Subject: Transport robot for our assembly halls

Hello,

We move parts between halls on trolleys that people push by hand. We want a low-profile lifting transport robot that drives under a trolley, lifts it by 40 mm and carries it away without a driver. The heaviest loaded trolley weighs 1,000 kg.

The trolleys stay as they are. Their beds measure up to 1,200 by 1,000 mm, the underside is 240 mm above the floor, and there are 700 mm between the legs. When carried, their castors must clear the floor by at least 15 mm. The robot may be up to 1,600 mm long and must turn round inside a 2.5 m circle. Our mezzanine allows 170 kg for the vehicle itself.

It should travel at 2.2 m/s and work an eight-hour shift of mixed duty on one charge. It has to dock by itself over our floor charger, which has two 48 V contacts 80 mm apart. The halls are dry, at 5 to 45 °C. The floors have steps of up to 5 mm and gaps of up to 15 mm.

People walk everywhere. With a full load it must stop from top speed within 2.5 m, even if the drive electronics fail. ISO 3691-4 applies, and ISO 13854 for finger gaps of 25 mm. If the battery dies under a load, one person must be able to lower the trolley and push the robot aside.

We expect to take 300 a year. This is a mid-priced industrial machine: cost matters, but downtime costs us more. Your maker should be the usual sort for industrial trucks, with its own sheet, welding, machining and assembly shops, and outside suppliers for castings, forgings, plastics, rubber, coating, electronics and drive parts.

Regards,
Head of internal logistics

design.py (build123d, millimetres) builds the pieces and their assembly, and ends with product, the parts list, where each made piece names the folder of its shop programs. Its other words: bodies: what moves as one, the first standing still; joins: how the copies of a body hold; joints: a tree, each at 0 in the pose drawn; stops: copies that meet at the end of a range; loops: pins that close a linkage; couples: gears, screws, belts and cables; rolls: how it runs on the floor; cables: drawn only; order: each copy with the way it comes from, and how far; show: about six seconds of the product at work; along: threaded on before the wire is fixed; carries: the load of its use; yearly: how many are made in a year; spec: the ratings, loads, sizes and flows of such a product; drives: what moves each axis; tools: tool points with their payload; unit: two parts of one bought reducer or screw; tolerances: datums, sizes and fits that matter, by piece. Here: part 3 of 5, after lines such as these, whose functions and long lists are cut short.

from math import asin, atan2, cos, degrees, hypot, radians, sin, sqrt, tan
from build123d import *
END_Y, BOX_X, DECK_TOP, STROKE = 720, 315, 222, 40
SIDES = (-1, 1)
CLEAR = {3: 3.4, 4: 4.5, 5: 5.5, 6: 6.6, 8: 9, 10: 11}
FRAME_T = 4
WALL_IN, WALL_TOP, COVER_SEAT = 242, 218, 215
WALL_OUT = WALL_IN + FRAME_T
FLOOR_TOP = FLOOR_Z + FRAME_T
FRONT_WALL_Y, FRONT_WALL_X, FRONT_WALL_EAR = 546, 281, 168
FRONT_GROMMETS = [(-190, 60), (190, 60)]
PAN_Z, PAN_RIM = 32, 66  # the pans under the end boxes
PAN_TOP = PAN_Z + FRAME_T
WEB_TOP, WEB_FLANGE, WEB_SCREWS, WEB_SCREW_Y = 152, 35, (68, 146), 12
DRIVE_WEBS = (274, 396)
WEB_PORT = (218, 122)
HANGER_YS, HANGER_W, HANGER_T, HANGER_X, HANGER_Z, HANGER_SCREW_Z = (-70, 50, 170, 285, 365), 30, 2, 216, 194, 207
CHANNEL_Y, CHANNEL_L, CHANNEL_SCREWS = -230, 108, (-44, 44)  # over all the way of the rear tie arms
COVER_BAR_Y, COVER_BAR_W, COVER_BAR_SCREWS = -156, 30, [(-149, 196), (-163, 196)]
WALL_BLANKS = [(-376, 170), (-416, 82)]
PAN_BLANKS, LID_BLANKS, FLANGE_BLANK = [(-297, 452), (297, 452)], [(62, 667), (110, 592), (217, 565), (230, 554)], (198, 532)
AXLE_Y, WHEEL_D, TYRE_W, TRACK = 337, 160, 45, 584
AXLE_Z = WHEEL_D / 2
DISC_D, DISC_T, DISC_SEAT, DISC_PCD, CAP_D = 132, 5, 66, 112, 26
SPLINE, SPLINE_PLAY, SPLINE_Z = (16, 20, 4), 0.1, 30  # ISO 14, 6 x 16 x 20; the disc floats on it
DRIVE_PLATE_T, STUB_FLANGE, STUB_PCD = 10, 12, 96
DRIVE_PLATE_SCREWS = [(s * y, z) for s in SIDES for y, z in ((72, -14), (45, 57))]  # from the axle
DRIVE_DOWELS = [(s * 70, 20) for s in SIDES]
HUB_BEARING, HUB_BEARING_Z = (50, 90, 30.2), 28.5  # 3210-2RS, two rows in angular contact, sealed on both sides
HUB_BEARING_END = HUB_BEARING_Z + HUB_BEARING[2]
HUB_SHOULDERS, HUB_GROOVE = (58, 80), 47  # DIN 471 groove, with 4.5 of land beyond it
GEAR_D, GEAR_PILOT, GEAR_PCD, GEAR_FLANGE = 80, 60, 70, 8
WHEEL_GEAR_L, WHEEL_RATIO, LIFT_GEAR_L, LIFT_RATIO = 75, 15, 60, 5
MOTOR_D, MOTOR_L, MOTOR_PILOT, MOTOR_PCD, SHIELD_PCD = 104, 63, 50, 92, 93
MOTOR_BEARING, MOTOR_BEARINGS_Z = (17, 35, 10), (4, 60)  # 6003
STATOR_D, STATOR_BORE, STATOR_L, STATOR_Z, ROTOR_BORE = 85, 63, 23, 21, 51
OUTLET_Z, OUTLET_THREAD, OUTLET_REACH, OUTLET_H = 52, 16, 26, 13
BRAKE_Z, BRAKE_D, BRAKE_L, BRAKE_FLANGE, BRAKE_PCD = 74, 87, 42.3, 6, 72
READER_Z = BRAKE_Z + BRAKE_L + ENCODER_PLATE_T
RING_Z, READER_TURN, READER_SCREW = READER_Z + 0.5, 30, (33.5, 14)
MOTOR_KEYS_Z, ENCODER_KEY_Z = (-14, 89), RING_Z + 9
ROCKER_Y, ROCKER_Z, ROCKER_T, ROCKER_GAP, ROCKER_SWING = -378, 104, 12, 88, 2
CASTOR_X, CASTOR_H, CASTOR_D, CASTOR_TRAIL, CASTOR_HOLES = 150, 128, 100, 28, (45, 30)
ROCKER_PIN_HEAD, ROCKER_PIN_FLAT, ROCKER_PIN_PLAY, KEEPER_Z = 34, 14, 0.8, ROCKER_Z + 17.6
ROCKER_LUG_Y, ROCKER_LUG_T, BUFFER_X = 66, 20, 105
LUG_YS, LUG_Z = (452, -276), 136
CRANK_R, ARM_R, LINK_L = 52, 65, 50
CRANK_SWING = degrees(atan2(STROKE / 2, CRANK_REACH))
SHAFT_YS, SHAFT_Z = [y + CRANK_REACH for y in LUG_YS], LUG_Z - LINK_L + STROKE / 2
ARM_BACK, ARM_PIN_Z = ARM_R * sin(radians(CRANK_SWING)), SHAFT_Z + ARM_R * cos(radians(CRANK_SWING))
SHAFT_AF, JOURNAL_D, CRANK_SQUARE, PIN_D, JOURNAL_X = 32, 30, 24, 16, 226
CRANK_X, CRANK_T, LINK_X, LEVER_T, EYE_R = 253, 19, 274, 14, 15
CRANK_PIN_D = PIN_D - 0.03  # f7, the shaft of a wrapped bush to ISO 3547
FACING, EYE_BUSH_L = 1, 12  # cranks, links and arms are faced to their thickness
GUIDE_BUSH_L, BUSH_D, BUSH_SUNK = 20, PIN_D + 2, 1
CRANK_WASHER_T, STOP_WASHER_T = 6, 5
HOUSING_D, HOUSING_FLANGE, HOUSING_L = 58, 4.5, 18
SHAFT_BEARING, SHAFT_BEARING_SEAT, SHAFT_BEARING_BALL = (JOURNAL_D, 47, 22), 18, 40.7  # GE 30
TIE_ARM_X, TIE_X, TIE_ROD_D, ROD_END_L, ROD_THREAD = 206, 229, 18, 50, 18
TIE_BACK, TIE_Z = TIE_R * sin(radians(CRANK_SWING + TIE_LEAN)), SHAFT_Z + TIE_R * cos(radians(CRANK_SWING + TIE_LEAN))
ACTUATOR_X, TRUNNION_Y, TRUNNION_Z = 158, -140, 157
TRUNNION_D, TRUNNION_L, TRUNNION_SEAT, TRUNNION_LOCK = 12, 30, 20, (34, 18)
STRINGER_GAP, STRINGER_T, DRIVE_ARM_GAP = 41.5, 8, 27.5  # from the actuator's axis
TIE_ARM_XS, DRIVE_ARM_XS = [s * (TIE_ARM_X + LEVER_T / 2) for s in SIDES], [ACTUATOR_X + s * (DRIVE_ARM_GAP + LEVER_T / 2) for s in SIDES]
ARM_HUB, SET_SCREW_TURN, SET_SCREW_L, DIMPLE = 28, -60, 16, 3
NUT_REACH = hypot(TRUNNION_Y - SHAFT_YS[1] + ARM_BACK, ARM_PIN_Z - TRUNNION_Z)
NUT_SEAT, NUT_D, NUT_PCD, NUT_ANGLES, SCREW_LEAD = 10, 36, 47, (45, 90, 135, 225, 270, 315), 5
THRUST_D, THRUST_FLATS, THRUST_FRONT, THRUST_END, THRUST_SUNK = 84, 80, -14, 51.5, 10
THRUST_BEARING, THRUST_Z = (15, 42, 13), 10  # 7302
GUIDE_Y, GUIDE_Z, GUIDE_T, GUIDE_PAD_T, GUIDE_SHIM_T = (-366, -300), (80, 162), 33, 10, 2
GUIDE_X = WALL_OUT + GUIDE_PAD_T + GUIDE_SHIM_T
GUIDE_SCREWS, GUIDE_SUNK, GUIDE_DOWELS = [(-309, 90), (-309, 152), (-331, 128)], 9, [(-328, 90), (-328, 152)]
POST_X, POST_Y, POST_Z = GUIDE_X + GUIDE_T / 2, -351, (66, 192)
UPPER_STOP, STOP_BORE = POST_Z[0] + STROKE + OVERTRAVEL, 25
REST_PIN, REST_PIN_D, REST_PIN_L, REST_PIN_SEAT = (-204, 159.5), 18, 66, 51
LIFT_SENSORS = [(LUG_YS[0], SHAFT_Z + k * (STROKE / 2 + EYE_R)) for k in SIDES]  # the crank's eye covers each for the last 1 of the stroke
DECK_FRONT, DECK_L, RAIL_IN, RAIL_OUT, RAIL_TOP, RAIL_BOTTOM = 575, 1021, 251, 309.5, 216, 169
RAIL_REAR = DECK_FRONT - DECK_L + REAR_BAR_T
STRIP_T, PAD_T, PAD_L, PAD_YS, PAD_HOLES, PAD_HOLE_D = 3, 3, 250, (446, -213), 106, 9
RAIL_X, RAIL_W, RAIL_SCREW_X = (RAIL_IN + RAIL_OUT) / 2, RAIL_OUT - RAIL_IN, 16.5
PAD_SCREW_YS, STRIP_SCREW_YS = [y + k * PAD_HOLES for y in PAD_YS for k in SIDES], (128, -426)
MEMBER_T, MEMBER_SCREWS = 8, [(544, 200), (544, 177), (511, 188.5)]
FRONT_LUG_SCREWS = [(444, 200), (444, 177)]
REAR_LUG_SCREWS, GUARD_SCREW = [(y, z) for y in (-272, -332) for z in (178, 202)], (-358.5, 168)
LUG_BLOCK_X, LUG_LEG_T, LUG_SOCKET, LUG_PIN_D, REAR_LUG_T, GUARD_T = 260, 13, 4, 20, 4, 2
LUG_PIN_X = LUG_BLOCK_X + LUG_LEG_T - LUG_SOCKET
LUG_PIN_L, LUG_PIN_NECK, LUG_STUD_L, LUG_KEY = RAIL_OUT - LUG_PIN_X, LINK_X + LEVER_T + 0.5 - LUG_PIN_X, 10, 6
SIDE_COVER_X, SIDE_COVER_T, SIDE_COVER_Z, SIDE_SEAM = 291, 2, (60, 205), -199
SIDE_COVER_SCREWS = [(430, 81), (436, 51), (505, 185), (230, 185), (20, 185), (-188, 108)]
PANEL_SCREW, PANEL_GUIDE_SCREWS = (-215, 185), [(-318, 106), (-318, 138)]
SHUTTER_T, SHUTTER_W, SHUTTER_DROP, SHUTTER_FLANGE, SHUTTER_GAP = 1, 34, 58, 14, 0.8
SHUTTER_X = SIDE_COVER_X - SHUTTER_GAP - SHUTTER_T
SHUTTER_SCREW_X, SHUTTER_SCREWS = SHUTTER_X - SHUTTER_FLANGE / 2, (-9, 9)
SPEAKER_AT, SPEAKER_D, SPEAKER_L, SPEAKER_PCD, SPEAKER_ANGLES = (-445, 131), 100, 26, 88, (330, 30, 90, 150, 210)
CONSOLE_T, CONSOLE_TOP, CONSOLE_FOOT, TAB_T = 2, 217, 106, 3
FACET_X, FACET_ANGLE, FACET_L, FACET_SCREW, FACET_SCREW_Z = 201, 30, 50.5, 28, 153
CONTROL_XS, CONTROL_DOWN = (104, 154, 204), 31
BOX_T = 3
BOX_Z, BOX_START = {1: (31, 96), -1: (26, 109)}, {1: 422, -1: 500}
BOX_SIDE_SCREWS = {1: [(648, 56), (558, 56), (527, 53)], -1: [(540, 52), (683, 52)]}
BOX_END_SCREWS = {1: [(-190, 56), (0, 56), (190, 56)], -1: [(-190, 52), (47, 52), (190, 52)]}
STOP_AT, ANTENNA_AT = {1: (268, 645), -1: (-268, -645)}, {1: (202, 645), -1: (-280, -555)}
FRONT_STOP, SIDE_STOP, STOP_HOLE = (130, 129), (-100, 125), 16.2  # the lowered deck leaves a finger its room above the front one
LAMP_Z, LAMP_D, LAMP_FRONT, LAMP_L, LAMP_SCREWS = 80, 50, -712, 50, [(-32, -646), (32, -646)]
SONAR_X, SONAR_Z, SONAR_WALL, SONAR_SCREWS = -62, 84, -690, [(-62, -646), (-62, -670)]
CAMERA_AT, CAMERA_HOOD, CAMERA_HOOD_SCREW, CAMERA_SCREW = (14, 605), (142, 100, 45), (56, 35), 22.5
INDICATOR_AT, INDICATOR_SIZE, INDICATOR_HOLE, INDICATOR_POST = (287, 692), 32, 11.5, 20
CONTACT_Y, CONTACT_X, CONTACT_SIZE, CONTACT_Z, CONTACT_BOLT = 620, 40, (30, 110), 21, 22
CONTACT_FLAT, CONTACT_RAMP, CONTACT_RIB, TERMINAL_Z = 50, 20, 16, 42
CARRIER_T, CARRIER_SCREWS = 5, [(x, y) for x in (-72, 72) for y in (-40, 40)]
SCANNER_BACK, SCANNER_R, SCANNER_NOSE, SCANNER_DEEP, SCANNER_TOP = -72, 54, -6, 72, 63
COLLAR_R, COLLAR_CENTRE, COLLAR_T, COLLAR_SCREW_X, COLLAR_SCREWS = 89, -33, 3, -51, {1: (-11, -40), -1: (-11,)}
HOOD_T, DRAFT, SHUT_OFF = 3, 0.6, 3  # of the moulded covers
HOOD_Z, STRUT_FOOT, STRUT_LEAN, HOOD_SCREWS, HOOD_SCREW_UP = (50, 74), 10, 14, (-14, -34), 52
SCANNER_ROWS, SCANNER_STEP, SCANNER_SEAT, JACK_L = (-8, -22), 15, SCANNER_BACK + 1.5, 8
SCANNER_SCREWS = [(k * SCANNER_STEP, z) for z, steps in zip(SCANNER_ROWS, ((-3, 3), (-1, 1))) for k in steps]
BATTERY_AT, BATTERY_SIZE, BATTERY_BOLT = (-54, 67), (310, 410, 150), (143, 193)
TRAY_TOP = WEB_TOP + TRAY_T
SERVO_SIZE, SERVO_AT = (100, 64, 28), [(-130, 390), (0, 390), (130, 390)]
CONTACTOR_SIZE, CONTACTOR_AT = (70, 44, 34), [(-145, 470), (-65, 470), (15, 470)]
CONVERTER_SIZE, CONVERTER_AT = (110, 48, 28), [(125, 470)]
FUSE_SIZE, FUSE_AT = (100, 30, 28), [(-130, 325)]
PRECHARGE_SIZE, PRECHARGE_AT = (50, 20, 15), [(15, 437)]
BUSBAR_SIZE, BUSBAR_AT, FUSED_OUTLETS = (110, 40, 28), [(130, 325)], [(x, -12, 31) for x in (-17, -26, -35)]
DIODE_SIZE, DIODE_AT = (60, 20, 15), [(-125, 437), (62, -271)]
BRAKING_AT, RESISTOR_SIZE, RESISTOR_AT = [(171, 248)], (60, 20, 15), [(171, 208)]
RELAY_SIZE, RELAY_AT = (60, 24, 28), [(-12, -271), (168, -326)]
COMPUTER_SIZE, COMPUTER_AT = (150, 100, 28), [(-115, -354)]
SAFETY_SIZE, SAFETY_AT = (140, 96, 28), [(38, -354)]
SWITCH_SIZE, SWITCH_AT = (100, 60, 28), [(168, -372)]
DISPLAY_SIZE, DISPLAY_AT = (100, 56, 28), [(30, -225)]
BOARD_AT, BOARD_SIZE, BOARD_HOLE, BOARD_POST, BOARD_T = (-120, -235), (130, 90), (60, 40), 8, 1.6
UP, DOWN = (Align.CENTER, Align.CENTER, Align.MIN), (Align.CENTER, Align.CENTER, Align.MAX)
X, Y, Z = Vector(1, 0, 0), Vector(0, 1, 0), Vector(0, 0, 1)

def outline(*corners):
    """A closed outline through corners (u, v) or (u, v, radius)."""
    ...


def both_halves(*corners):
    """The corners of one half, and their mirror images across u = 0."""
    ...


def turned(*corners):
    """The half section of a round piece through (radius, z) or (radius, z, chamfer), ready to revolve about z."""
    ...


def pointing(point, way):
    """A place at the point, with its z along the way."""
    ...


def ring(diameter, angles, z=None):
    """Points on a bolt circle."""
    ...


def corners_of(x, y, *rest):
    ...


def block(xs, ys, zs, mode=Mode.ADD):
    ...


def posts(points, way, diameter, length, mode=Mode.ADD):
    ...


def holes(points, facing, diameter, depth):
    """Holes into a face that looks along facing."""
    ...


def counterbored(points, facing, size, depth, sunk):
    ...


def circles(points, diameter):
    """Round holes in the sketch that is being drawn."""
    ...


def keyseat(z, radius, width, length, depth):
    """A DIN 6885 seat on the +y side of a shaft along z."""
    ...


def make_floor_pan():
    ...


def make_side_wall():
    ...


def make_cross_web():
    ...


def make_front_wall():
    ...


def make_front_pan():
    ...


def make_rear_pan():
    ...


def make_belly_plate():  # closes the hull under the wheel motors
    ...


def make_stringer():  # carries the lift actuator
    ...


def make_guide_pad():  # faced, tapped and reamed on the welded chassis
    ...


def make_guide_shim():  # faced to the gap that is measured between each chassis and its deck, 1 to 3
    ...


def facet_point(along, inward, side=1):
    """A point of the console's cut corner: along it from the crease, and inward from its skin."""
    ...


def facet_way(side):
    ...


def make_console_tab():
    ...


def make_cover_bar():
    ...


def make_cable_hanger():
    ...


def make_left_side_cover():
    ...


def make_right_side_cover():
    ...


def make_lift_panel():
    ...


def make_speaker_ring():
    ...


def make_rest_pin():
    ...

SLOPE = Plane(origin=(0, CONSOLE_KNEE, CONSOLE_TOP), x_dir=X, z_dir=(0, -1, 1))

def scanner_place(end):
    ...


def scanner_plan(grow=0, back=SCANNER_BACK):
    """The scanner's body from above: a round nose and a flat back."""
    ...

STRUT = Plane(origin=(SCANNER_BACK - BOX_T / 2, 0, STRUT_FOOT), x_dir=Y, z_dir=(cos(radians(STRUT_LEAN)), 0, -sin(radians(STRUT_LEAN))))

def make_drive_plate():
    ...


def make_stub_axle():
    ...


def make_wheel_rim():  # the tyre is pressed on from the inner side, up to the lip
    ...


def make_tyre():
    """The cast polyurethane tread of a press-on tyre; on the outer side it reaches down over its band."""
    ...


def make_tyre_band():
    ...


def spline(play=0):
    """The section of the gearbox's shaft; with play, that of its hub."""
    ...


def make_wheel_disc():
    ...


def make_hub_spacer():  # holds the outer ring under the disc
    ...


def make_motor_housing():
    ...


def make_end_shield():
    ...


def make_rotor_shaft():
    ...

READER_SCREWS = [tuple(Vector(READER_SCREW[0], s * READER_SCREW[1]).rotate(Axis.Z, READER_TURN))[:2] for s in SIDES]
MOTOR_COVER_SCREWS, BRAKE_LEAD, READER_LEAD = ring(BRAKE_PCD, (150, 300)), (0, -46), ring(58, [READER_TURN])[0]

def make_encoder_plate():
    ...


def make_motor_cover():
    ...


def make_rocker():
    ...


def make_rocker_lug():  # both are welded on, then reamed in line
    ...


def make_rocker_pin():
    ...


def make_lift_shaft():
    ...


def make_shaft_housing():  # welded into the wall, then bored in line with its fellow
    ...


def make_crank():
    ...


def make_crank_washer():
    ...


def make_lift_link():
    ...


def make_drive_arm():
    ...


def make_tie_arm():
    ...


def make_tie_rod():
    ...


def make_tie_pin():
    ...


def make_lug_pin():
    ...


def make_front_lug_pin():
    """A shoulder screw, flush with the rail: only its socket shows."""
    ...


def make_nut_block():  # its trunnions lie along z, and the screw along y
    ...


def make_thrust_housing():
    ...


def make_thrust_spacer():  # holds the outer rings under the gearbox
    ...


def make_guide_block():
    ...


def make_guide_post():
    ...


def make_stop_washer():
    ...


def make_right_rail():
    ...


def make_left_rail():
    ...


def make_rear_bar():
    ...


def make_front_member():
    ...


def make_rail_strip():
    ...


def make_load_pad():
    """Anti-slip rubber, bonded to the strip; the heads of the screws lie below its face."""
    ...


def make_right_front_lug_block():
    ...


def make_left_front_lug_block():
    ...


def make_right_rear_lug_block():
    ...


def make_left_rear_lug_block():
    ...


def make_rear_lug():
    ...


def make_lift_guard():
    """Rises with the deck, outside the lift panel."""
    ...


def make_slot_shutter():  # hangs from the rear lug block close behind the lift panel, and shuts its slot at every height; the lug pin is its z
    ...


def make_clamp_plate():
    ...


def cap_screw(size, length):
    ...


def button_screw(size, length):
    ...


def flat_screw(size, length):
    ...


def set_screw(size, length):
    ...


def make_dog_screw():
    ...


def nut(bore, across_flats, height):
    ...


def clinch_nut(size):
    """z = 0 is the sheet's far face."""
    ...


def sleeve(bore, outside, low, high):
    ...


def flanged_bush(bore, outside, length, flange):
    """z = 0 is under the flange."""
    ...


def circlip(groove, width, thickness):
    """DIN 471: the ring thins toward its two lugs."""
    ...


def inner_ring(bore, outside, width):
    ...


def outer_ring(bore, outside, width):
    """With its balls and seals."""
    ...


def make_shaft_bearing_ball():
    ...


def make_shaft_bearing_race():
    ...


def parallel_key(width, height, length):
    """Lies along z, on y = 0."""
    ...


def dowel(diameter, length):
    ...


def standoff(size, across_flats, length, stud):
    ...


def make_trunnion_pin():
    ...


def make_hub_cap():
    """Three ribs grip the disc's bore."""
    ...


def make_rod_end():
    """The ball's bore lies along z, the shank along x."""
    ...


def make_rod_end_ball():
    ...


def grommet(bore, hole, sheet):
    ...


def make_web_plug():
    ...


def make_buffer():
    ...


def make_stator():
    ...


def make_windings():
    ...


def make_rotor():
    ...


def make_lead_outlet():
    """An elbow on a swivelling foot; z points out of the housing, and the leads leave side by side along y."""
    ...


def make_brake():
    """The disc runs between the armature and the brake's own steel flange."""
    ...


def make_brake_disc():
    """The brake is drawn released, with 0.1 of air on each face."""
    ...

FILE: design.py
def make_encoder_ring():
    with BuildPart() as encoder:
        revolve(turned((6, 0), (15.9, 0), (15.9, 10), (11, 10), (11, 18, 0.5), (6, 18)))
        block((-2, 2), (0, 7.8), (0, 18), Mode.SUBTRACT)  # a DIN 6885 key turns it; the set screw only holds it along the shaft
        holes([(-11, 0, 14)], -X, 3, 6)
    return encoder.part


def make_encoder_reader():
    with BuildPart() as reader:
        block((16.4, 41.4), (-17.5, 17.5), (0, 10))
        fillet(reader.edges().filter_by(Axis.Z), 1.5)
        counterbored([(READER_SCREW[0], s * READER_SCREW[1], 10) for s in SIDES], Z, 3, 10, 3.2)
    return reader.part


def gearbox_case(length):
    """z = 0 is the output face, and the motor sits at z = length."""
    r, flange = GEAR_D / 2, MOTOR_D / 2
    with BuildPart() as case:
        revolve(turned((15.1, -3), (GEAR_PILOT / 2 - 0.01, -3, 0.5), (GEAR_PILOT / 2 - 0.01, 0), (r, 0, 1), (r, length - GEAR_FLANGE), (flange, length - GEAR_FLANGE, 0.5), (flange, length, 0.5), (MOTOR_PILOT / 2, length, 0.5),
                       (MOTOR_PILOT / 2, length - 3.3), (12.1, length - 3.3), (12.1, length - 4), (13.1, length - 4), (13.1, length - 28), (29, length - 28), (29, 20), (15.1, 20)))
        holes(ring(GEAR_PCD, range(45, 360, 90), 0), -Z, 6, 14)
        holes(ring(MOTOR_PCD, range(45, 360, 90), length), Z, CLEAR[5], GEAR_FLANGE)
    return case.part


def gearbox_sun(length):
    with BuildPart() as sun:
        revolve(turned((0, 26), (6, 26), (6, length - 28), (13, length - 28), (13, length - 4.1), (7, length - 4.1, 0.5), (7, length - 25.5), (0, length - 25.5)))
        block((-2.5, 2.5), (0, 9.3), (length - 25.5, length), Mode.SUBTRACT)
    return sun.part


def gearbox_carrier(length, *output):
    with BuildPart() as carrier:
        revolve(turned(*output, (15, -2.5), (15, 20.1), (28.5, 20.1), (28.5, length - 28.1), (6.3, length - 28.1), (6.3, 25.5), (0, 25.5)))
    return carrier.part


SCREW_KEY_Z = 61


def make_wheel_gear_output():
    r, tip = SPLINE[1] / 2 - 0.01, -62
    with BuildPart() as output:
        add(gearbox_carrier(WHEEL_GEAR_L, (0, tip), (r, tip, 1.5), (r, -2.5)))
        with BuildSketch(Plane.XY.offset(tip)) as grooves:
            Circle(SPLINE[1])
            add(spline(), mode=Mode.SUBTRACT)
        extrude(grooves.sketch, 2 - SPLINE_Z - tip, mode=Mode.SUBTRACT)
    return output.part


def make_lift_gear_output():
    with BuildPart() as output:
        add(gearbox_carrier(LIFT_GEAR_L, (0, 21.5), (6, 21.5), (6, -2.5)))
        block((0, 7.8), (-2, 2), (-2.5, 21.5), Mode.SUBTRACT)
    return output.part


SCREW_TIP = -146


def make_ball_screw():
    with BuildPart() as screw:
        revolve(turned((0, SCREW_TIP), (10, SCREW_TIP, 1), (10, THRUST_Z), (7.5, THRUST_Z), (7.5, 46, 0.5), (5.99, 46), (5.99, 72, 0.5), (0, 72)))
        keyseat(SCREW_KEY_Z, 6, 4, 16, 2.5)
    return screw.part


def make_ball_nut():
    with BuildPart() as ball_nut:
        revolve(turned((10.2, -10), (29, -10), (29, 0), (NUT_D / 2, 0), (NUT_D / 2, 41, 0.8), (10.2, 41)))
        for s in SIDES:
            block((s * 22, s * 29), (-29, 29), (-10, 0), Mode.SUBTRACT)
        holes(ring(NUT_PCD, NUT_ANGLES, 0), Z, CLEAR[6], 10)
    return ball_nut.part


def make_castor_plate():
    """z = 0 is its top."""
    with BuildPart() as plate:
        with BuildSketch():
            RectangleRounded(110, 84, 8)
            circles(corners_of(*CASTOR_HOLES), CLEAR[8])
        extrude(amount=-6)
        revolve(turned((0, -6), (35, -6), (35, -12), (10, -12), (10, -17), (16, -17), (16, -21), (0, -21)))
    return plate.part


def make_castor_fork():
    axle = CASTOR_D / 2 - CASTOR_H
    with BuildPart() as fork:
        revolve(turned((0, -21.1), (16.1, -21.1), (16.1, -16.9), (10.05, -16.9), (10.05, -12.05), (35, -12.05), (35, -25, 2), (0, -25)))
        extrude(Plane.YZ * outline((30, -25), (-33, -25), (-CASTOR_TRAIL - 19, axle - 19, 16), (-CASTOR_TRAIL + 16, axle - 19, 16)), 7, both=True)
        holes([(7, -CASTOR_TRAIL, axle)], X, 20.1, 14)
    return fork.part


def make_castor_wheels():
    r = CASTOR_D / 2
    with BuildPart() as wheels:
        half = [(0, 30), (18, 30), (22, 27), (36, 27), (38, 32), (r, 32, 2), (r, 8, 2), (16, 8), (16, 7.1), (10, 7.1)]
        revolve(turned(*half, *[(c[0], -c[1], *c[2:]) for c in reversed(half)]))
    return wheels.part


# ---------------------------------------------------------------- bought electrics
SCANNER_PLUGS, STOP_DEEP, CONTROL_DEEP = [(-45, 10), (-45, -10)], 30, 36


def make_scanner():
    with BuildPart() as scanner:
        extrude(scanner_plan(back=SCANNER_SEAT), -SCANNER_DEEP)
        with BuildSketch(Plane.XZ):  # the optics cover widens upward
            with BuildLine():
                Polyline((49, HOOD_Z[0]), (49, SCANNER_TOP), (0, SCANNER_TOP), (0, 0), (44, 0), (40, 4), (27, 5))
                ThreePointArc((27, 5), (42, 26), (49, HOOD_Z[0]))
            make_face()
        revolve()
        block((-42, -15), (-13, 13), (0, HOOD_Z[0]))
        block((-60, -42), (-30, 30), (5, SCANNER_TOP), Mode.SUBTRACT)
        holes([(SCANNER_SEAT, y, z) for y, z in SCANNER_SCREWS], -X, 5, 10)
    return scanner.part


def make_stop_button():
    with BuildPart() as button:
        revolve(turned((0, -STOP_DEEP), (7, -STOP_DEEP), (7, -14), (8, -14), (8, 0), (11, 0), (11, 5), (15, 5, 0.8), (15, 13), (14.3, 13.5), (14.3, 19, 1.5), (0, 20)))
    return button.part


def make_button_barrel():
    """With the holder for its legend plate."""
    with BuildPart() as barrel:
        revolve(turned((0, -CONTROL_DEEP), (9.5, -CONTROL_DEEP), (9.5, -16), (11, -16), (11, 0), (14.75, 0), (14.75, 11, 1), (11.5, 11), (11.5, 6), (0, 6)))
        with BuildSketch():
            add(outline((-15, 0), (15, 0), (15, 29, 2), (-15, 29, 2)))
            Circle(15)
        extrude(amount=2.5)
    return barrel.part


def make_legend_plate():
    with BuildPart() as legend:
        block((-13.5, 13.5), (15.5, 27.5), (2.5, 3.3))
    return legend.part


def make_button_cap():
    with BuildPart() as cap:
        revolve(turned((0, 6), (11.4, 6), (11.4, 12, 0.6), (0, 12.5)))
    return cap.part


def make_selector_knob():
    with BuildPart() as knob:
        posts([(0, 0, 6)], Z, 22.8, 6)
        extrude(Plane.YZ * outline((-14, 11.2), (14, 11.2), (12, 25, 2), (-14, 25, 2)), 4, both=True)
    return knob.part


def panel_socket(thread, flange, height):
    with BuildPart() as socket:
        revolve(turned((0, -CONTROL_DEEP), (thread / 2 - 2, -CONTROL_DEEP), (thread / 2 - 2, -14), (thread / 2, -14), (thread / 2, 0), (flange / 2, 0), (flange / 2, 4, 1), (flange / 2 - 3, 4), (flange / 2 - 3, height), (0, height)))
    return socket.part


def make_socket_cap():
    """A rubber cap on its strap, with a tab to pull."""
    with BuildPart() as cap:
        revolve(turned((0, 7), (15, 7), (15, 12, 1.5), (0, 13)))
        extrude(Plane.YZ * outline((13, 8), (13, 11), (29, 11, 5), (29, 0, 3), (16.5, 0), (16.5, 2), (27, 2, 1), (27, 9, 3), (16, 9)), 5.5, both=True)
        block((-5, 5), (-21, -13), (8, 10.5))
    return cap.part


def make_small_cap():
    """With the loop of its tether."""
    with BuildPart() as cap:
        revolve(turned((0, 12), (8, 12), (8, 7), (9.5, 7), (9.5, 18, 1), (0, 18)))
        with BuildLine() as loop:
            ThreePointArc((0, 8.5, 15), (0, 26, 12), (0, 12.5, 3))
        with BuildSketch(Plane(origin=loop.line @ 0, z_dir=loop.line % 0)):
            Circle(0.7)
        sweep(path=loop.line)
    return cap.part


def make_antenna_foot():
    with BuildPart() as foot:
        revolve(turned((0, -14), (8, -14), (8, 0), (24, 0), (24, 4), (0, 4)))
    return foot.part


def make_antenna_dome():
    with BuildPart() as dome:
        revolve(Plane.XZ * outline((0, 4), (24, 4), (23, 7), (18.5, 8, 2), (8, 38, 3), (0, 38)))
    return dome.part


def make_speaker():
    with BuildPart() as speaker:
        with BuildSketch(Plane.XZ):
            with BuildLine():
                Polyline((36.7, SPEAKER_L - 1), (36.7, SPEAKER_L - 3), (38.8, SPEAKER_L - 3), (38.8, 0), (0, 0), (0, SPEAKER_L + 3))
                ThreePointArc((0, SPEAKER_L + 3), (18, SPEAKER_L + 2.1), (36.7, SPEAKER_L - 1))
            make_face()
        revolve()
    return speaker.part


def make_warning_lamp():
    """z = 0 is its back."""
    with BuildPart() as lamp:
        revolve(turned((0, -14), (6, -14), (6, 0), (LAMP_D / 2, 0, 2), (LAMP_D / 2, LAMP_L - 3), (20, LAMP_L - 3), (20, LAMP_L - 4), (0, LAMP_L - 4)))
    return lamp.part


def make_lamp_lens():
    with BuildPart() as lens:
        revolve(turned((0, LAMP_L - 4), (20, LAMP_L - 4), (20, LAMP_L - 1), (12, LAMP_L - 0.3), (0, LAMP_L)))
    return lens.part


def barrel_sensor(thread, ahead, behind):
    with BuildPart() as sensor:
        revolve(turned((0, -behind), (thread / 2, -behind, 0.5), (thread / 2, ahead, 0.5), (0, ahead)))
    return sensor.part


def make_camera():
    with BuildPart() as camera:
        with BuildSketch(Plane.XZ):
            with Locations((0, 13)):
                SlotOverall(90, 26)
        extrude(amount=12.5, both=True)
        holes([(s * CAMERA_SCREW, 0, 0) for s in SIDES], -Z, 3, 6)
    return camera.part


def hung_unit(screws, margin, width, height):
    """A box that hangs under a lid by two threads; z = 0 is its top, and x runs from screw to screw."""
    span = (Vector(screws[1]) - Vector(screws[0])).length
    with BuildPart() as unit:
        Box(span + 2 * margin, width, height, align=DOWN)
        fillet(unit.edges().filter_by(Axis.Z), 4)
        holes([(s * span / 2, 0, 0) for s in SIDES], Z, 4, 7)
    return unit.part


def tray_unit(size, studs=0, plugs=0, ports=0, fins=0):
    """A unit with an ear at each end. Its power studs and its plugs stand in rows on top, its ports in one face."""
    length, width, height = size
    with BuildPart() as unit:
        block((12 - length / 2, length / 2 - 12), (-width / 2, width / 2), (0, height))
        fillet(unit.edges().filter_by(Axis.Z), 3)
        block((-length / 2, length / 2), (-9, 9), (0, 4))
        holes([(s * (length / 2 - 6), 0, 4) for s in SIDES], Z, CLEAR[4], 4)
        for k in range(fins):
            block((12 - length / 2, length / 2 - 12), (7 * k - 18, 7 * k - 14), (height - 6, height), Mode.SUBTRACT)
        if studs:
            posts([stud_of(size, studs, k) for k in range(studs)], -Z, 11, STUD_TOP - height)
        for k in range(plugs):
            x, y, z = plug_of(size, plugs, k)
            block((x - 3, x + 3), (y - 4, y + 4), (height, z))
        if ports:
            posts([port_of(size, ports, k) for k in range(ports)], -Y, 7.5, 3)
    return unit.part


STUD_TOP, PORT_Z = 40, 5


def stud_of(size, count, k):
    return (k + 0.5 - count / 2) * (size[0] - 24) / count, size[1] / 2 - 10, STUD_TOP


def plug_of(size, count, k):
    return (k + 0.5 - count / 2) * (size[0] - 28) / count, 8 - size[1] / 2, size[2] + 3


def port_of(size, count, k):
    return (k + 0.5 - count / 2) * 9, size[1] / 2 + 3, PORT_Z


SERVO_PLUGS = [(x, y, SERVO_SIZE[2] + 3) for y, xs in ((3, range(-28, 29, 14)), (-16, (-28, 28))) for x in xs]
MOTOR_PLUG = (0, -30, SERVO_SIZE[2] + 6)
BRAKING_POLES = [(x, -y, z) for x, y, z in (plug_of(CONTACTOR_SIZE, 3, k) for k in range(3))]


def make_servo_drive():
    """The motor's plug lies on its top; the signal plugs stand in front of it, and those of the CAN bus beside it."""
    with BuildPart() as servo:
        add(tray_unit(SERVO_SIZE, 2))
        block((-13, 13), (MOTOR_PLUG[1], MOTOR_PLUG[1] + 22), (SERVO_SIZE[2], SERVO_SIZE[2] + 12))
        for x, y, z in SERVO_PLUGS:
            block((x - 3, x + 3), (y - 4, y + 4), (SERVO_SIZE[2], z))
    return servo.part


def make_braking_contactor():
    """The motor's side of its three poles stands in front; the resistor's side and the coil stand behind."""
    with BuildPart() as contactor:
        add(tray_unit(CONTACTOR_SIZE, 0, 4))
        for x, y, z in BRAKING_POLES:
            block((x - 3, x + 3), (y - 4, y + 4), (CONTACTOR_SIZE[2], z))
    return contactor.part


def make_distribution_block():
    with BuildPart() as busbar:
        add(tray_unit(BUSBAR_SIZE, 2))
        posts(FUSED_OUTLETS, -Z, 7.5, 3)
    return busbar.part


BATTERY_POLES, BATTERY_PLUG, BATTERY_POLE_Z = (-121, 121), -80, 132

def make_battery():
    """Twelve prismatic cells between two end plates; z = 0 is its underside."""
    width, length, height = BATTERY_SIZE
    with BuildPart() as battery:
        Box(width, length, height, align=UP)
        for x, y in corners_of(*BATTERY_BOLT):
            block((x - 12, x + 12), (y - 12, y + 12), (12, height), Mode.SUBTRACT)
        holes(corners_of(*BATTERY_BOLT, 12), Z, CLEAR[6], 12)
        for k in range(-6, 7):
            block((30 - width / 2, width / 2 - 30), (29 * k - 1, 29 * k + 1), (height - 2, height), Mode.SUBTRACT)
        posts([(x, length / 2, BATTERY_POLE_Z) for x in (*BATTERY_POLES, BATTERY_PLUG)], Y, 16, 6)
        for s in SIDES:  # two flat straps to lift it by
            extrude(Plane.YZ.offset(s * 100) * outline(*both_halves((90, height - 2), (90, height + 2), (70, height + 2), (50, height + 8))), 12.5, both=True)
            extrude(Plane.YZ.offset(s * 100) * outline(*both_halves((69, height), (49, height + 6))), 12.5, both=True, mode=Mode.SUBTRACT)
    return battery.part


# ---------------------------------------------------------------- where everything stands; lists give the left before the right, the front before the rear
ENDS = (1, -1)


def outward(side, x, y, z):
    """A place on one side, with its z outward and its y up."""
    return Plane(origin=(side * x, y, z), x_dir=Y * side, z_dir=X * side).location


def flat_on(side, x, thickness, y=0, z=0):
    """The place of a side plate whose inner face lies at x."""
    return Plane.YZ.offset(x if side > 0 else -x - thickness).location * Pos(y, z)


def on_sides(x, points):
    return [outward(s, x, *p) for s in SIDES for p in points]


def inside(x, points):
    """Like on_sides, but with z inward."""
    return [place * FLIP for place in on_sides(x, points)]


def on_top(z, points):
    return [Pos(x, y, z) for x, y in points]


def within(frames, *places):
    return [frame * place for frame in frames for place in places]


def behind(places, depth):
    """Where a nut sits, on the far side of what a screw passes through."""
    return within(places, Pos(0, 0, -depth) * FLIP)


def ring_in(frames, diameter, angles, z, turn=Rot()):
    return within(frames, *[Pos(*p) * turn for p in ring(diameter, angles, z)])


FLIP = Rot(0, 180, 0)
FOUR, SIX = range(45, 360, 90), range(0, 360, 60)

WEBS = [*[Pos(0, y, 0) for y in DRIVE_WEBS], Pos(0, ROCKER_Y + ROCKER_GAP + FRAME_T, 0) * Rot(0, 0, 180), Pos(0, ROCKER_Y - ROCKER_GAP - FRAME_T, 0)]
DRIVES = [outward(s, WALL_OUT, AXLE_Y, AXLE_Z) for s in SIDES]
NUT_AT = Vector(ACTUATOR_X, SHAFT_YS[1] - ARM_BACK, ARM_PIN_Z)
SCREW_WAY = (Vector(ACTUATOR_X, TRUNNION_Y, TRUNNION_Z) - NUT_AT).normalized()
ACTUATOR = Plane(origin=(ACTUATOR_X, TRUNNION_Y, TRUNNION_Z), x_dir=X, z_dir=SCREW_WAY).location
BALL_NUT = ACTUATOR * Pos(0, 0, -NUT_REACH - NUT_SEAT)
WHEEL_GEARS, LIFT_GEAR = within(DRIVES, FLIP), ACTUATOR * Pos(0, 0, THRUST_END) * Rot(0, 0, 270)
MOTORS = [*within(WHEEL_GEARS, Pos(0, 0, WHEEL_GEAR_L)), LIFT_GEAR * Pos(0, 0, LIFT_GEAR_L)]
READERS = within(MOTORS, Pos(0, 0, READER_Z) * Rot(0, 0, READER_TURN))
OUTLETS = within(MOTORS, Plane(origin=(0, MOTOR_D / 2, OUTLET_Z), x_dir=-X, z_dir=Y).location)
DRIVE_PLATE_HOLES = [(AXLE_Y + y, AXLE_Z + z) for y, z in DRIVE_PLATE_SCREWS]
TRUNNIONS = within([ACTUATOR], *[pointing((s * THRUST_FLATS / 2, 0, 0), X * s) for s in SIDES])
TRUNNION_LOCKS = within([ACTUATOR], *[pointing((s * TRUNNION_LOCK[0], -TRUNNION_LOCK[1], 0), -Y) for s in SIDES])

SHAFTS = [Plane.YZ.location * Pos(y, SHAFT_Z) * Rot(0, 0, 90 + CRANK_SWING) for y in SHAFT_YS]  # x along the arms, y along the cranks
SHAFT_ENDS = [shaft * (FLIP if s < 0 else Rot()) for shaft in SHAFTS for s in SIDES]  # z outward
CRANKS = within(SHAFT_ENDS, Pos(0, 0, CRANK_X) * Rot(0, 0, 90))
HOUSINGS = [outward(s, WALL_OUT, y, SHAFT_Z) for y in SHAFT_YS for s in SIDES]
SHAFT_BEARINGS = within(HOUSINGS, Pos(0, 0, HOUSING_FLANGE - SHAFT_BEARING_SEAT / 2))
LINKS = [outward(s, LINK_X, y, LUG_Z - LINK_L / 2) for y in LUG_YS for s in SIDES]
LUG_PINS = [outward(s, LUG_PIN_X, y, LUG_Z) for y in LUG_YS for s in SIDES]
TIE_ARMS = within(SHAFTS, *[Pos(0, 0, x) for x in TIE_ARM_XS])
DRIVE_ARMS = within(SHAFTS[1:], *[Pos(0, 0, x) for x in DRIVE_ARM_XS])
SET_SCREW = pointing(ring(SHAFT_AF + 2 * (SET_SCREW_L - DIMPLE), [SET_SCREW_TURN], 0)[0], X.rotate(Axis.Z, SET_SCREW_TURN))
TIE_PINS = [outward(s, TIE_X, y - TIE_BACK, TIE_Z) for y in SHAFT_YS for s in SIDES]
ROD_ENDS = [Plane(origin=(s * TIE_X, y - TIE_BACK, TIE_Z), x_dir=-Y * end, z_dir=X).location for y, end in zip(SHAFT_YS, ENDS) for s in SIDES]
GUIDE_POSTS = [Pos(s * POST_X, POST_Y, POST_Z[0]) for s in SIDES]
SHUTTERS = on_sides(SHUTTER_X, [(LUG_YS[1], LUG_Z)])

HANGERS, CHANNELS = ([Pos(0, y, 0) * Rot(0, 0, 90 - 90 * s) for s in SIDES for y in ys] for ys in (HANGER_YS, [CHANNEL_Y]))
FACET_SCREWS = [pointing((*facet_point(FACET_SCREW, 0, s), FACET_SCREW_Z), facet_way(s)) for s in SIDES]

CASTORS = [Pos(s * CASTOR_X, ROCKER_Y, CASTOR_H) for s in SIDES]
ROCKER_LUGS = [Plane(origin=(0, ROCKER_Y + end * ROCKER_LUG_Y, ROCKER_Z), x_dir=-X * end, z_dir=Y * end).location for end in ENDS]
ROCKER_PIN = Plane.XZ.location * Pos(0, ROCKER_Z, ROCKER_GAP + FRAME_T - ROCKER_Y)

SCANNERS = [scanner_place(end) for end in ENDS]
HOOD_FIXINGS = within(SCANNERS, *[STRUT.location * Pos(y, HOOD_SCREW_UP) * FLIP for y in HOOD_SCREWS])
LID_Z = {end: BOX_Z[end][1] for end in ENDS}
STOPS = [*[Pos(*STOP_AT[end], LID_Z[end]) for end in ENDS], pointing((FRONT_STOP[0], FRONT_WALL_Y, FRONT_STOP[1]), Y), outward(1, SIDE_COVER_X + SIDE_COVER_T, *SIDE_STOP)]
ANTENNAS = [Pos(*ANTENNA_AT[end], LID_Z[end]) for end in ENDS]
CONTROLS = [SLOPE.location * Pos(-x, -CONTROL_DOWN) for x in reversed(CONTROL_XS)]
SOCKETS = [SLOPE.location * Pos(x, -CONTROL_DOWN) for x in CONTROL_XS]
SPEAKERS = on_sides(WALL_OUT, [SPEAKER_AT])
LAMP = pointing((0, LAMP_FRONT + LAMP_L, LAMP_Z), -Y)
SONAR = pointing((SONAR_X, SONAR_WALL, SONAR_Z), -Y)
CAMERA = Pos(CAMERA_AT[0], CAMERA_AT[1] + 28, LID_Z[1])
INDICATORS = [Pos(s * INDICATOR_AT[0], end * INDICATOR_AT[1], PAN_TOP + INDICATOR_POST) * Rot(0, 0, 90 - 90 * end) for end in ENDS for s in SIDES]
INDICATOR_SCREWS = within(INDICATORS, *[Pos(s * INDICATOR_HOLE, -3, BOARD_T) for s in SIDES])
CONTACT_BOLTS = on_top(PAN_TOP + CARRIER_T, [(x, CONTACT_Y + y) for x, y in corners_of(CONTACT_X, CONTACT_BOLT)])
CABLE_LUGS = [Pos(s * CONTACT_X, CONTACT_Y, TERMINAL_Z) * Rot(0, 0, 90 - 90 * s) for s in SIDES]
POWER_BOARD = Pos(*BOARD_AT, TRAY_TOP + BOARD_POST)
BATTERY = Pos(*BATTERY_AT, FLOOR_TOP)
SERVOS, CONTACTORS, DIODES, RELAYS = (on_top(TRAY_TOP, points) for points in (SERVO_AT, CONTACTOR_AT, DIODE_AT, RELAY_AT))
CONVERTER, PRECHARGE, DISPLAY, BRAKING, RESISTOR = on_top(TRAY_TOP, CONVERTER_AT + PRECHARGE_AT + DISPLAY_AT + BRAKING_AT + RESISTOR_AT)
COMPUTER, SAFETY, SWITCH, FUSE, BUSBAR = within(on_top(TRAY_TOP, COMPUTER_AT + SAFETY_AT + SWITCH_AT + FUSE_AT + BUSBAR_AT), Rot(0, 0, 180))


def hung_at(screws, end):
    a, b = (Vector(*p, LID_Z[end] - BOX_T) for p in screws)
    return Plane(origin=(a + b) / 2, x_dir=b - a, z_dir=Z).location


def box_screws(end):
    return on_sides(BOX_X, [(end * u, z) for u, z in BOX_SIDE_SCREWS[end]]) + [pointing((x, end * END_Y, z), Y * end) for x, z in BOX_END_SCREWS[end]]


def collar_screws(end):
    return within([scanner_place(end)], *[pointing((COLLAR_SCREW_X, s * (COLLAR_R + (5 - z) * tan(radians(DRAFT))), z), Y * s) for s in SIDES for z in COLLAR_SCREWS[end]])


def collar_nuts(end):
    return within([scanner_place(end)], *[pointing((COLLAR_SCREW_X, s * (COLLAR_R - COLLAR_T - BOX_T), z), -Y * s) for s in SIDES for z in COLLAR_SCREWS[end]])


def copies(places, piece):
    return [place * piece for place in places]


if __name__ == "__main__":
    assembly = Compound(children=[
        Location() * make_floor_pan(),  # Floor pan-1
        *copies([flat_on(s, WALL_IN, FRAME_T) for s in SIDES], make_side_wall()),  # Side wall
        *copies(WEBS, make_cross_web()),  # Cross web
        Pos(0, FRONT_WALL_Y, 0) * make_front_wall(),  # Front wall-1
        Location() * make_front_pan(),  # Front pan-1
        Location() * make_rear_pan(),  # Rear pan-1
        Location() * make_belly_plate(),  # Belly plate-1
        *copies([Pos(ACTUATOR_X, 0, 0) * flat_on(s, STRINGER_GAP, STRINGER_T) for s in SIDES], make_stringer()),  # Stringer
        *copies([flat_on(s, WALL_OUT, GUIDE_PAD_T) for s in SIDES], make_guide_pad()),  # Guide pad
        *copies([Pos(0, 0, FACET_SCREW_Z) * turn for turn in (FLIP, Rot())], make_console_tab()),  # Console tab
        *copies(behind(FACET_SCREWS, CONSOLE_T + TAB_T), clinch_nut(4)),  # Tab nut
        *copies([pointing((x, FRONT_WALL_Y, z), Y) for x, z in FRONT_GROMMETS], grommet(22, 30, FRAME_T)),  # Grommet
        *copies(within(WEBS[3:], *[pointing((s * WEB_PORT[0], 0, WEB_PORT[1]), -Y) for s in SIDES]), grommet(16, 24, FRAME_T)),  # Web grommet
        *copies(within(WEBS[2:3], *[pointing((s * WEB_PORT[0], 0, WEB_PORT[1]), -Y) for s in SIDES]), make_web_plug()),  # Web plug
        outward(1, WALL_OUT, *SIDE_STOP) * grommet(5, 10, FRAME_T),  # Wall grommet-1
        Pos(CAMERA_AT[0], CAMERA_AT[1] - 22, LID_Z[1]) * grommet(10, 16, BOX_T),  # Lid grommet-1
        *copies(on_sides(WALL_OUT, WALL_BLANKS) + within(on_top(PAN_Z, PAN_BLANKS), FLIP) + on_top(LID_Z[1], LID_BLANKS) + on_top(COVER_SEAT, [FLANGE_BLANK]), button_screw(5, 6)),  # Blanking screw

        Pos(0, ROCKER_Y, CASTOR_H) * make_rocker(),  # Rocker-1
        *copies(ROCKER_LUGS, make_rocker_lug()),  # Rocker lug
        *copies(within(ROCKER_LUGS, Pos(0, 0, ROCKER_LUG_T)), flanged_bush(20, 23, 21.5, 30)),  # Rocker bush
        ROCKER_PIN * make_rocker_pin(),  # Rocker pin-1
        ROCKER_PIN * Pos(0, KEEPER_Z - ROCKER_Z, 0) * cap_screw(4, 5),  # Keeper screw-1
        ROCKER_PIN * Pos(0, 0, -2 * (ROCKER_GAP + FRAME_T) - ROCKER_PIN_PLAY - 1.25) * circlip(19, 2.6, 1.2),  # Rocker circlip-1
        *copies([Pos(x, ROCKER_Y + y, WEB_TOP - FRAME_T) for x, y in corners_of(BUFFER_X, ROCKER_GAP - 17)], make_buffer()),  # Rocker buffer
        *copies(CASTORS, make_castor_plate()),  # Castor plate
        *copies(CASTORS, make_castor_fork()),  # Castor fork
        *copies(within(CASTORS, pointing((0, -CASTOR_TRAIL, CASTOR_D / 2 - CASTOR_H), X)), make_castor_wheels()),  # Castor wheel
        *copies(within(CASTORS, *[Pos(*p) * FLIP for p in corners_of(*CASTOR_HOLES, -6)]), cap_screw(8, 16)),  # Castor screw

        *copies(MOTORS, make_motor_housing()),  # Motor housing
        *copies(within(MOTORS, Pos(0, 0, STATOR_Z)), make_stator()),  # Motor stator
        *copies(within(MOTORS, Pos(0, 0, STATOR_Z)), make_windings()),  # Motor windings
        *copies(within(MOTORS, Pos(0, 0, STATOR_Z)), make_rotor()),  # Motor rotor
        *copies(MOTORS, make_rotor_shaft()),  # Rotor shaft
        *copies(within(MOTORS, *[Pos(0, 0, z) for z in MOTOR_BEARINGS_Z]), inner_ring(*MOTOR_BEARING)),  # Motor bearing inner ring
        *copies(within(MOTORS, *[Pos(0, 0, z) for z in MOTOR_BEARINGS_Z]), outer_ring(*MOTOR_BEARING)),  # Motor bearing outer ring
        *copies(MOTORS, make_end_shield()),  # End shield
        *copies(ring_in(MOTORS, SHIELD_PCD, FOUR, BRAKE_Z), flat_screw(4, 20)),  # Shield screw
        *copies(within(MOTORS, *[Pos(0, 4, z) for z in MOTOR_KEYS_Z]), parallel_key(5, 5, 16)),  # Motor key
        *copies(within(MOTORS, Pos(0, 0, BRAKE_Z)), make_brake()),  # Brake
        *copies(within(MOTORS, Pos(0, 0, BRAKE_Z + BRAKE_FLANGE)), make_brake_disc()),  # Brake disc
        *copies(within(MOTORS, Pos(0, 0, BRAKE_Z + BRAKE_L)), make_encoder_plate()),  # Encoder plate
        *copies(ring_in(MOTORS, BRAKE_PCD, (90, 210, 330), READER_Z), cap_screw(4, 55)),  # Brake screw
        *copies(within(MOTORS, Pos(0, 3.5, ENCODER_KEY_Z)), parallel_key(4, 4, 12)),  # Encoder key
        *copies(within(MOTORS, Pos(0, 0, RING_Z)), make_encoder_ring()),  # Encoder ring
        *copies(within(MOTORS, pointing((-11, 0, RING_Z + 14), -X)), set_screw(3, 5)),  # Encoder set screw
        *copies(READERS, make_encoder_reader()),  # Encoder reader
        *copies(within(MOTORS, *on_top(READER_Z + 6.8, READER_SCREWS)), cap_screw(3, 10)),  # Reader screw
        *copies(MOTORS, make_motor_cover()),  # Motor cover
        *copies(within(MOTORS, *on_top(READER_Z + 2.2, MOTOR_COVER_SCREWS)), button_screw(4, 6)),  # Motor cover screw
        *copies(OUTLETS, make_lead_outlet()),  # Motor lead outlet
        *copies(ring_in(MOTORS, MOTOR_PCD, FOUR, -GEAR_FLANGE, FLIP), cap_screw(5, 16)),  # Motor screw

        *copies(WHEEL_GEARS, gearbox_case(WHEEL_GEAR_L)),  # Wheel gearbox case
        *copies(WHEEL_GEARS, gearbox_sun(WHEEL_GEAR_L)),  # Wheel gearbox sun
        *copies(WHEEL_GEARS, make_wheel_gear_output()),  # Wheel gearbox output
        *copies([flat_on(s, WALL_OUT, DRIVE_PLATE_T, AXLE_Y, AXLE_Z) for s in SIDES], make_drive_plate()),  # Drive plate
        *copies(on_sides(WALL_IN - 1, [(AXLE_Y + y, AXLE_Z + z) for y, z in DRIVE_DOWELS]), dowel(6, 14)),  # Drive dowel
        *copies(on_sides(WALL_OUT + DRIVE_PLATE_T, DRIVE_PLATE_HOLES), cap_screw(8, 20)),  # Drive plate screw
        *copies(inside(WALL_IN, DRIVE_PLATE_HOLES), clinch_nut(8)),  # Drive plate nut
        *copies(DRIVES, make_stub_axle()),  # Stub axle
        *copies(ring_in(DRIVES, STUB_PCD, SIX, DRIVE_PLATE_T + STUB_FLANGE - 8.5), cap_screw(8, 12)),  # Stub axle screw
        *copies(ring_in(DRIVES, GEAR_PCD, FOUR, DRIVE_PLATE_T + STUB_FLANGE - 7), cap_screw(6, 25)),  # Wheel gearbox screw
        *copies(DRIVES, make_wheel_rim()),  # Wheel rim
        *copies(DRIVES, make_tyre()),  # Tyre
        *copies(DRIVES, make_tyre_band()),  # Tyre band
        *copies(within(DRIVES, Pos(0, 0, HUB_BEARING_Z)), inner_ring(*HUB_BEARING)),  # Hub bearing inner ring
        *copies(within(DRIVES, Pos(0, 0, HUB_BEARING_Z)), outer_ring(*HUB_BEARING)),  # Hub bearing outer ring
        *copies(within(DRIVES, Pos(0, 0, HUB_BEARING_END + 0.05)), circlip(HUB_GROOVE, 5.1, 2)),  # Hub circlip
        *copies(within(DRIVES, Pos(0, 0, HUB_BEARING_END)), make_hub_spacer()),  # Hub spacer
        *copies(DRIVES, make_wheel_disc()),  # Wheel disc
        *copies(ring_in(DRIVES, DISC_PCD, SIX, DISC_SEAT + DISC_T), flat_screw(5, 16)),  # Wheel screw
        *copies(within(DRIVES, Pos(0, 0, DISC_SEAT + DISC_T - 6)), make_hub_cap()),  # Hub cap

        LIFT_GEAR * gearbox_case(LIFT_GEAR_L),  # Lift gearbox case-1
        LIFT_GEAR * gearbox_sun(LIFT_GEAR_L),  # Lift gearbox sun-1
        LIFT_GEAR * Rot(0, 0, 180) * make_lift_gear_output(),  # Lift gearbox output-1
        *copies(ring_in([ACTUATOR], GEAR_PCD, FOUR, THRUST_FRONT + THRUST_SUNK, FLIP), cap_screw(6, 65)),  # Lift gearbox screw
        ACTUATOR * make_thrust_housing(),  # Thrust housing-1
        *copies(within([ACTUATOR], *[Pos(0, 0, THRUST_Z + k * THRUST_BEARING[2]) for k in (0, 1)]), inner_ring(*THRUST_BEARING)),  # Thrust bearing inner ring
        *copies(within([ACTUATOR], *[Pos(0, 0, THRUST_Z + k * THRUST_BEARING[2]) for k in (0, 1)]), outer_ring(*THRUST_BEARING)),  # Thrust bearing outer ring
        ACTUATOR * Pos(0, 0, THRUST_Z + 2 * THRUST_BEARING[2]) * make_thrust_spacer(),  # Thrust spacer-1
        ACTUATOR * Pos(0, 0, THRUST_Z + 2 * THRUST_BEARING[2]) * sleeve(15, 25, 0, 8),  # Screw lock nut-1
        ACTUATOR * make_ball_screw(),  # Ball screw-1
        ACTUATOR * Pos(0, 3.5, SCREW_KEY_Z) * parallel_key(4, 4, 16),  # Ball screw key-1
        BALL_NUT * make_ball_nut(),  # Ball nut-1
        Plane(origin=NUT_AT, x_dir=SCREW_WAY.cross(X), z_dir=X).location * make_nut_block(),  # Nut block-1
        *copies(ring_in([BALL_NUT], NUT_PCD, NUT_ANGLES, -10, FLIP), cap_screw(6, 20)),  # Ball nut screw
        *copies(within(TRUNNIONS, Pos(0, 0, STRINGER_GAP - THRUST_FLATS / 2) * FLIP), flanged_bush(TRUNNION_D, TRUNNION_D + 2, 9, 20)),  # Trunnion bush
        *copies(within(TRUNNIONS, Pos(0, 0, -TRUNNION_SEAT)), make_trunnion_pin()),  # Trunnion pin
        *copies(TRUNNION_LOCKS, set_screw(6, 12)),  # Trunnion set screw

        *copies(SHAFTS, make_lift_shaft()),  # Lift shaft
        *copies(HOUSINGS, make_shaft_housing()),  # Shaft housing
        *copies(SHAFT_BEARINGS, make_shaft_bearing_ball()),  # Shaft bearing inner ring
        *copies(SHAFT_BEARINGS, make_shaft_bearing_race()),  # Shaft bearing outer ring
        *copies(CRANKS, make_crank()),  # Crank
        *copies(within(CRANKS, Pos(0, 0, CRANK_T)), make_crank_washer()),  # Crank washer
        *copies(within(CRANKS, Pos(0, 0, CRANK_T + CRANK_WASHER_T)), button_screw(10, 25)),  # Crank screw
        *copies(within(CRANKS, Pos(CRANK_R, 0)), dowel(CRANK_PIN_D, 35)),  # Crank pin
        *copies(LINKS, make_lift_link()),  # Lift link
        *copies(within(LINKS, *[Pos(0, s * LINK_L / 2, LEVER_T / 2) for s in SIDES]), sleeve(PIN_D + 0.03, BUSH_D, -EYE_BUSH_L / 2, EYE_BUSH_L / 2)),  # Link bush
        *copies(DRIVE_ARMS, make_drive_arm()),  # Drive arm
        *copies(within(DRIVE_ARMS, Pos(ARM_R, 0)), sleeve(PIN_D + 0.03, BUSH_D, -EYE_BUSH_L / 2, EYE_BUSH_L / 2)),  # Drive arm bush
        *copies(TIE_ARMS, make_tie_arm()),  # Tie arm
        *copies(within(TIE_ARMS + DRIVE_ARMS, SET_SCREW), make_dog_screw()),  # Arm set screw
        *copies([pointing((s * TIE_X, sum(SHAFT_YS) / 2 - TIE_BACK, TIE_Z), Y) for s in SIDES], make_tie_rod()),  # Tie rod
        *copies(ROD_ENDS, make_rod_end()),  # Rod end
        *copies(ROD_ENDS, make_rod_end_ball()),  # Rod end ball
        *copies(within(ROD_ENDS, pointing((ROD_END_L, 0, 0), X)), nut(12, 18, 6)),  # Tie rod nut
        *copies(within(TIE_PINS, Pos(0, 0, 8)), make_tie_pin()),  # Tie pin
        *copies(within(TIE_PINS, Pos(0, 0, -9)), sleeve(12.1, 18, 0, 1)),  # Tie pin shim
        *copies(within(TIE_PINS, Pos(0, 0, TIE_ARM_X - TIE_X - 1.25)), circlip(11.5, 1.8, 1)),  # Tie pin circlip
        *copies([flat_on(s, WALL_OUT + GUIDE_PAD_T, GUIDE_SHIM_T) for s in SIDES], make_guide_shim()),  # Guide shim
        *copies([flat_on(s, GUIDE_X, GUIDE_T) for s in SIDES], make_guide_block()),  # Guide block
        *copies(within(GUIDE_POSTS, *[Pos(0, 0, z - POST_Z[0]) for z in (UPPER_STOP + BUSH_SUNK, GUIDE_Z[1] - BUSH_SUNK - GUIDE_BUSH_L)]), sleeve(PIN_D + 0.03, BUSH_D, 0, GUIDE_BUSH_L)),  # Guide bush
        *copies(on_sides(GUIDE_X + GUIDE_T - GUIDE_SUNK, GUIDE_SCREWS), cap_screw(8, 35)),  # Guide screw
        *copies(on_sides(WALL_OUT + 1, GUIDE_DOWELS), dowel(8, 40)),  # Guide dowel
        *copies(on_sides(WALL_OUT, [REST_PIN]), make_rest_pin()),  # Rest pin
        *copies(on_sides(WALL_OUT + REST_PIN_SEAT, [REST_PIN]), cap_screw(5, 55)),  # Rest pin screw
        *copies([outward(-1, WALL_OUT, *p) for p in LIFT_SENSORS], barrel_sensor(12, 5.5, 30)),  # Lift sensor
        *copies([outward(-1, x, *p) for x in (WALL_IN - 4, WALL_OUT) for p in LIFT_SENSORS], nut(12, 17, 4)),  # Lift sensor nut

        Pos(-RAIL_X, 0, 0) * make_left_rail(),  # Left rail-1
        Pos(RAIL_X, 0, 0) * make_right_rail(),  # Right rail-1
        Plane.XZ.offset(-RAIL_REAR).location * make_rear_bar(),  # Rear bar-1
        Location() * make_front_member(),  # Front member-1
        *copies(on_sides(RAIL_OUT, MEMBER_SCREWS), button_screw(8, 12)),  # Member screw
        *copies([Pos(s * RAIL_X, 0, RAIL_TOP) for s in SIDES], make_rail_strip()),  # Rail strip
        *copies([Pos(s * RAIL_X, y, RAIL_TOP + STRIP_T) for s in SIDES for y in PAD_YS], make_load_pad()),  # Load pad
        *copies([Pos(s * RAIL_X + k * RAIL_SCREW_X, y, RAIL_TOP + STRIP_T) for s in SIDES for k in SIDES for y in PAD_SCREW_YS], button_screw(4, 8)),  # Pad screw
        *copies([Pos(s * RAIL_X + k * RAIL_SCREW_X, y, RAIL_TOP + STRIP_T) for s in SIDES for k in SIDES for y in STRIP_SCREW_YS], flat_screw(4, 8)),  # Strip screw
        Plane.YZ.offset(-LUG_BLOCK_X).location * make_left_front_lug_block(),  # Left front lug block-1
        Plane.YZ.offset(LUG_BLOCK_X).location * make_right_front_lug_block(),  # Right front lug block-1
        Plane.YZ.offset(-LUG_BLOCK_X).location * make_left_rear_lug_block(),  # Left rear lug block-1
        Plane.YZ.offset(LUG_BLOCK_X).location * make_right_rear_lug_block(),  # Right rear lug block-1
        *copies(on_sides(RAIL_OUT, FRONT_LUG_SCREWS), button_screw(8, 20)),  # Front lug screw
        *copies([flat_on(s, RAIL_OUT - FRAME_T - REAR_LUG_T, REAR_LUG_T) for s in SIDES], make_rear_lug()),  # Rear lug
        *copies([flat_on(s, RAIL_OUT - FRAME_T - REAR_LUG_T - GUARD_T, GUARD_T) for s in SIDES], make_lift_guard()),  # Lift guard
        *copies(on_sides(RAIL_OUT - FRAME_T - REAR_LUG_T, [GUARD_SCREW]), button_screw(5, 10)),  # Guard screw
        *copies(SHUTTERS, make_slot_shutter()),  # Slot shutter
        *copies([Pos(s * SHUTTER_SCREW_X, LUG_YS[1] + y, GUIDE_Z[1] - SHUTTER_T) * FLIP for s in SIDES for y in SHUTTER_SCREWS], button_screw(4, 8)),  # Shutter screw
        *copies([flat_on(s, RAIL_OUT, 2) for s in SIDES], make_clamp_plate()),  # Clamp plate
        *copies(on_sides(RAIL_OUT + 2, REAR_LUG_SCREWS), button_screw(6, 25)),  # Rear lug screw
        *copies(LUG_PINS[:2], make_front_lug_pin()),  # Front lug pin
        *copies(LUG_PINS[2:], make_lug_pin()),  # Lug pin
        *copies(within(LUG_PINS[2:], Pos(0, 0, LUG_PIN_L - 9)), cap_screw(6, 40)),  # Lug pin screw
        *copies(GUIDE_POSTS, make_guide_post()),  # Guide post
        *copies([Pos(s * POST_X, POST_Y, RAIL_TOP - FRAME_T - 7) for s in SIDES], cap_screw(6, 25)),  # Post screw
        *copies(within(GUIDE_POSTS, FLIP), make_stop_washer()),  # Stop washer
        *copies(within(GUIDE_POSTS, FLIP * Pos(0, 0, STOP_WASHER_T)), cap_screw(6, 16)),  # Stop washer screw

        flat_on(-1, SIDE_COVER_X, SIDE_COVER_T) * make_left_side_cover(),  # Left side cover-1
        flat_on(1, SIDE_COVER_X, SIDE_COVER_T) * make_right_side_cover(),  # Right side cover-1

        *copies([flat_on(s, SIDE_COVER_X, SIDE_COVER_T) for s in SIDES], make_lift_panel()),  # Lift panel
        *copies(on_sides(WALL_OUT, [*SIDE_COVER_SCREWS, PANEL_SCREW]), standoff(4, 7, SIDE_COVER_X - WALL_OUT, 6)),  # Cover standoff
        *copies(on_sides(SIDE_COVER_X + SIDE_COVER_T, [*SIDE_COVER_SCREWS, PANEL_SCREW]), button_screw(4, 8)),  # Side cover screw
        *copies(on_sides(SIDE_COVER_X + SIDE_COVER_T, PANEL_GUIDE_SCREWS), button_screw(4, 8)),  # Lift panel screw
        *copies(SPEAKERS, make_speaker()),  # Speaker
        *copies(SPEAKERS, make_speaker_ring()),  # Speaker ring
        *copies(ring_in(SPEAKERS, SPEAKER_PCD, SPEAKER_ANGLES, SPEAKER_L), flat_screw(4, 30)),  # Speaker screw
        Pos(0, COVER_BAR_Y, 0) * make_cover_bar(),  # Cover bar-1
        *copies(on_sides(WALL_OUT, COVER_BAR_SCREWS), button_screw(4, 8)),  # Cover bar screw
        *copies(HANGERS, make_cable_hanger()),  # Cable hanger
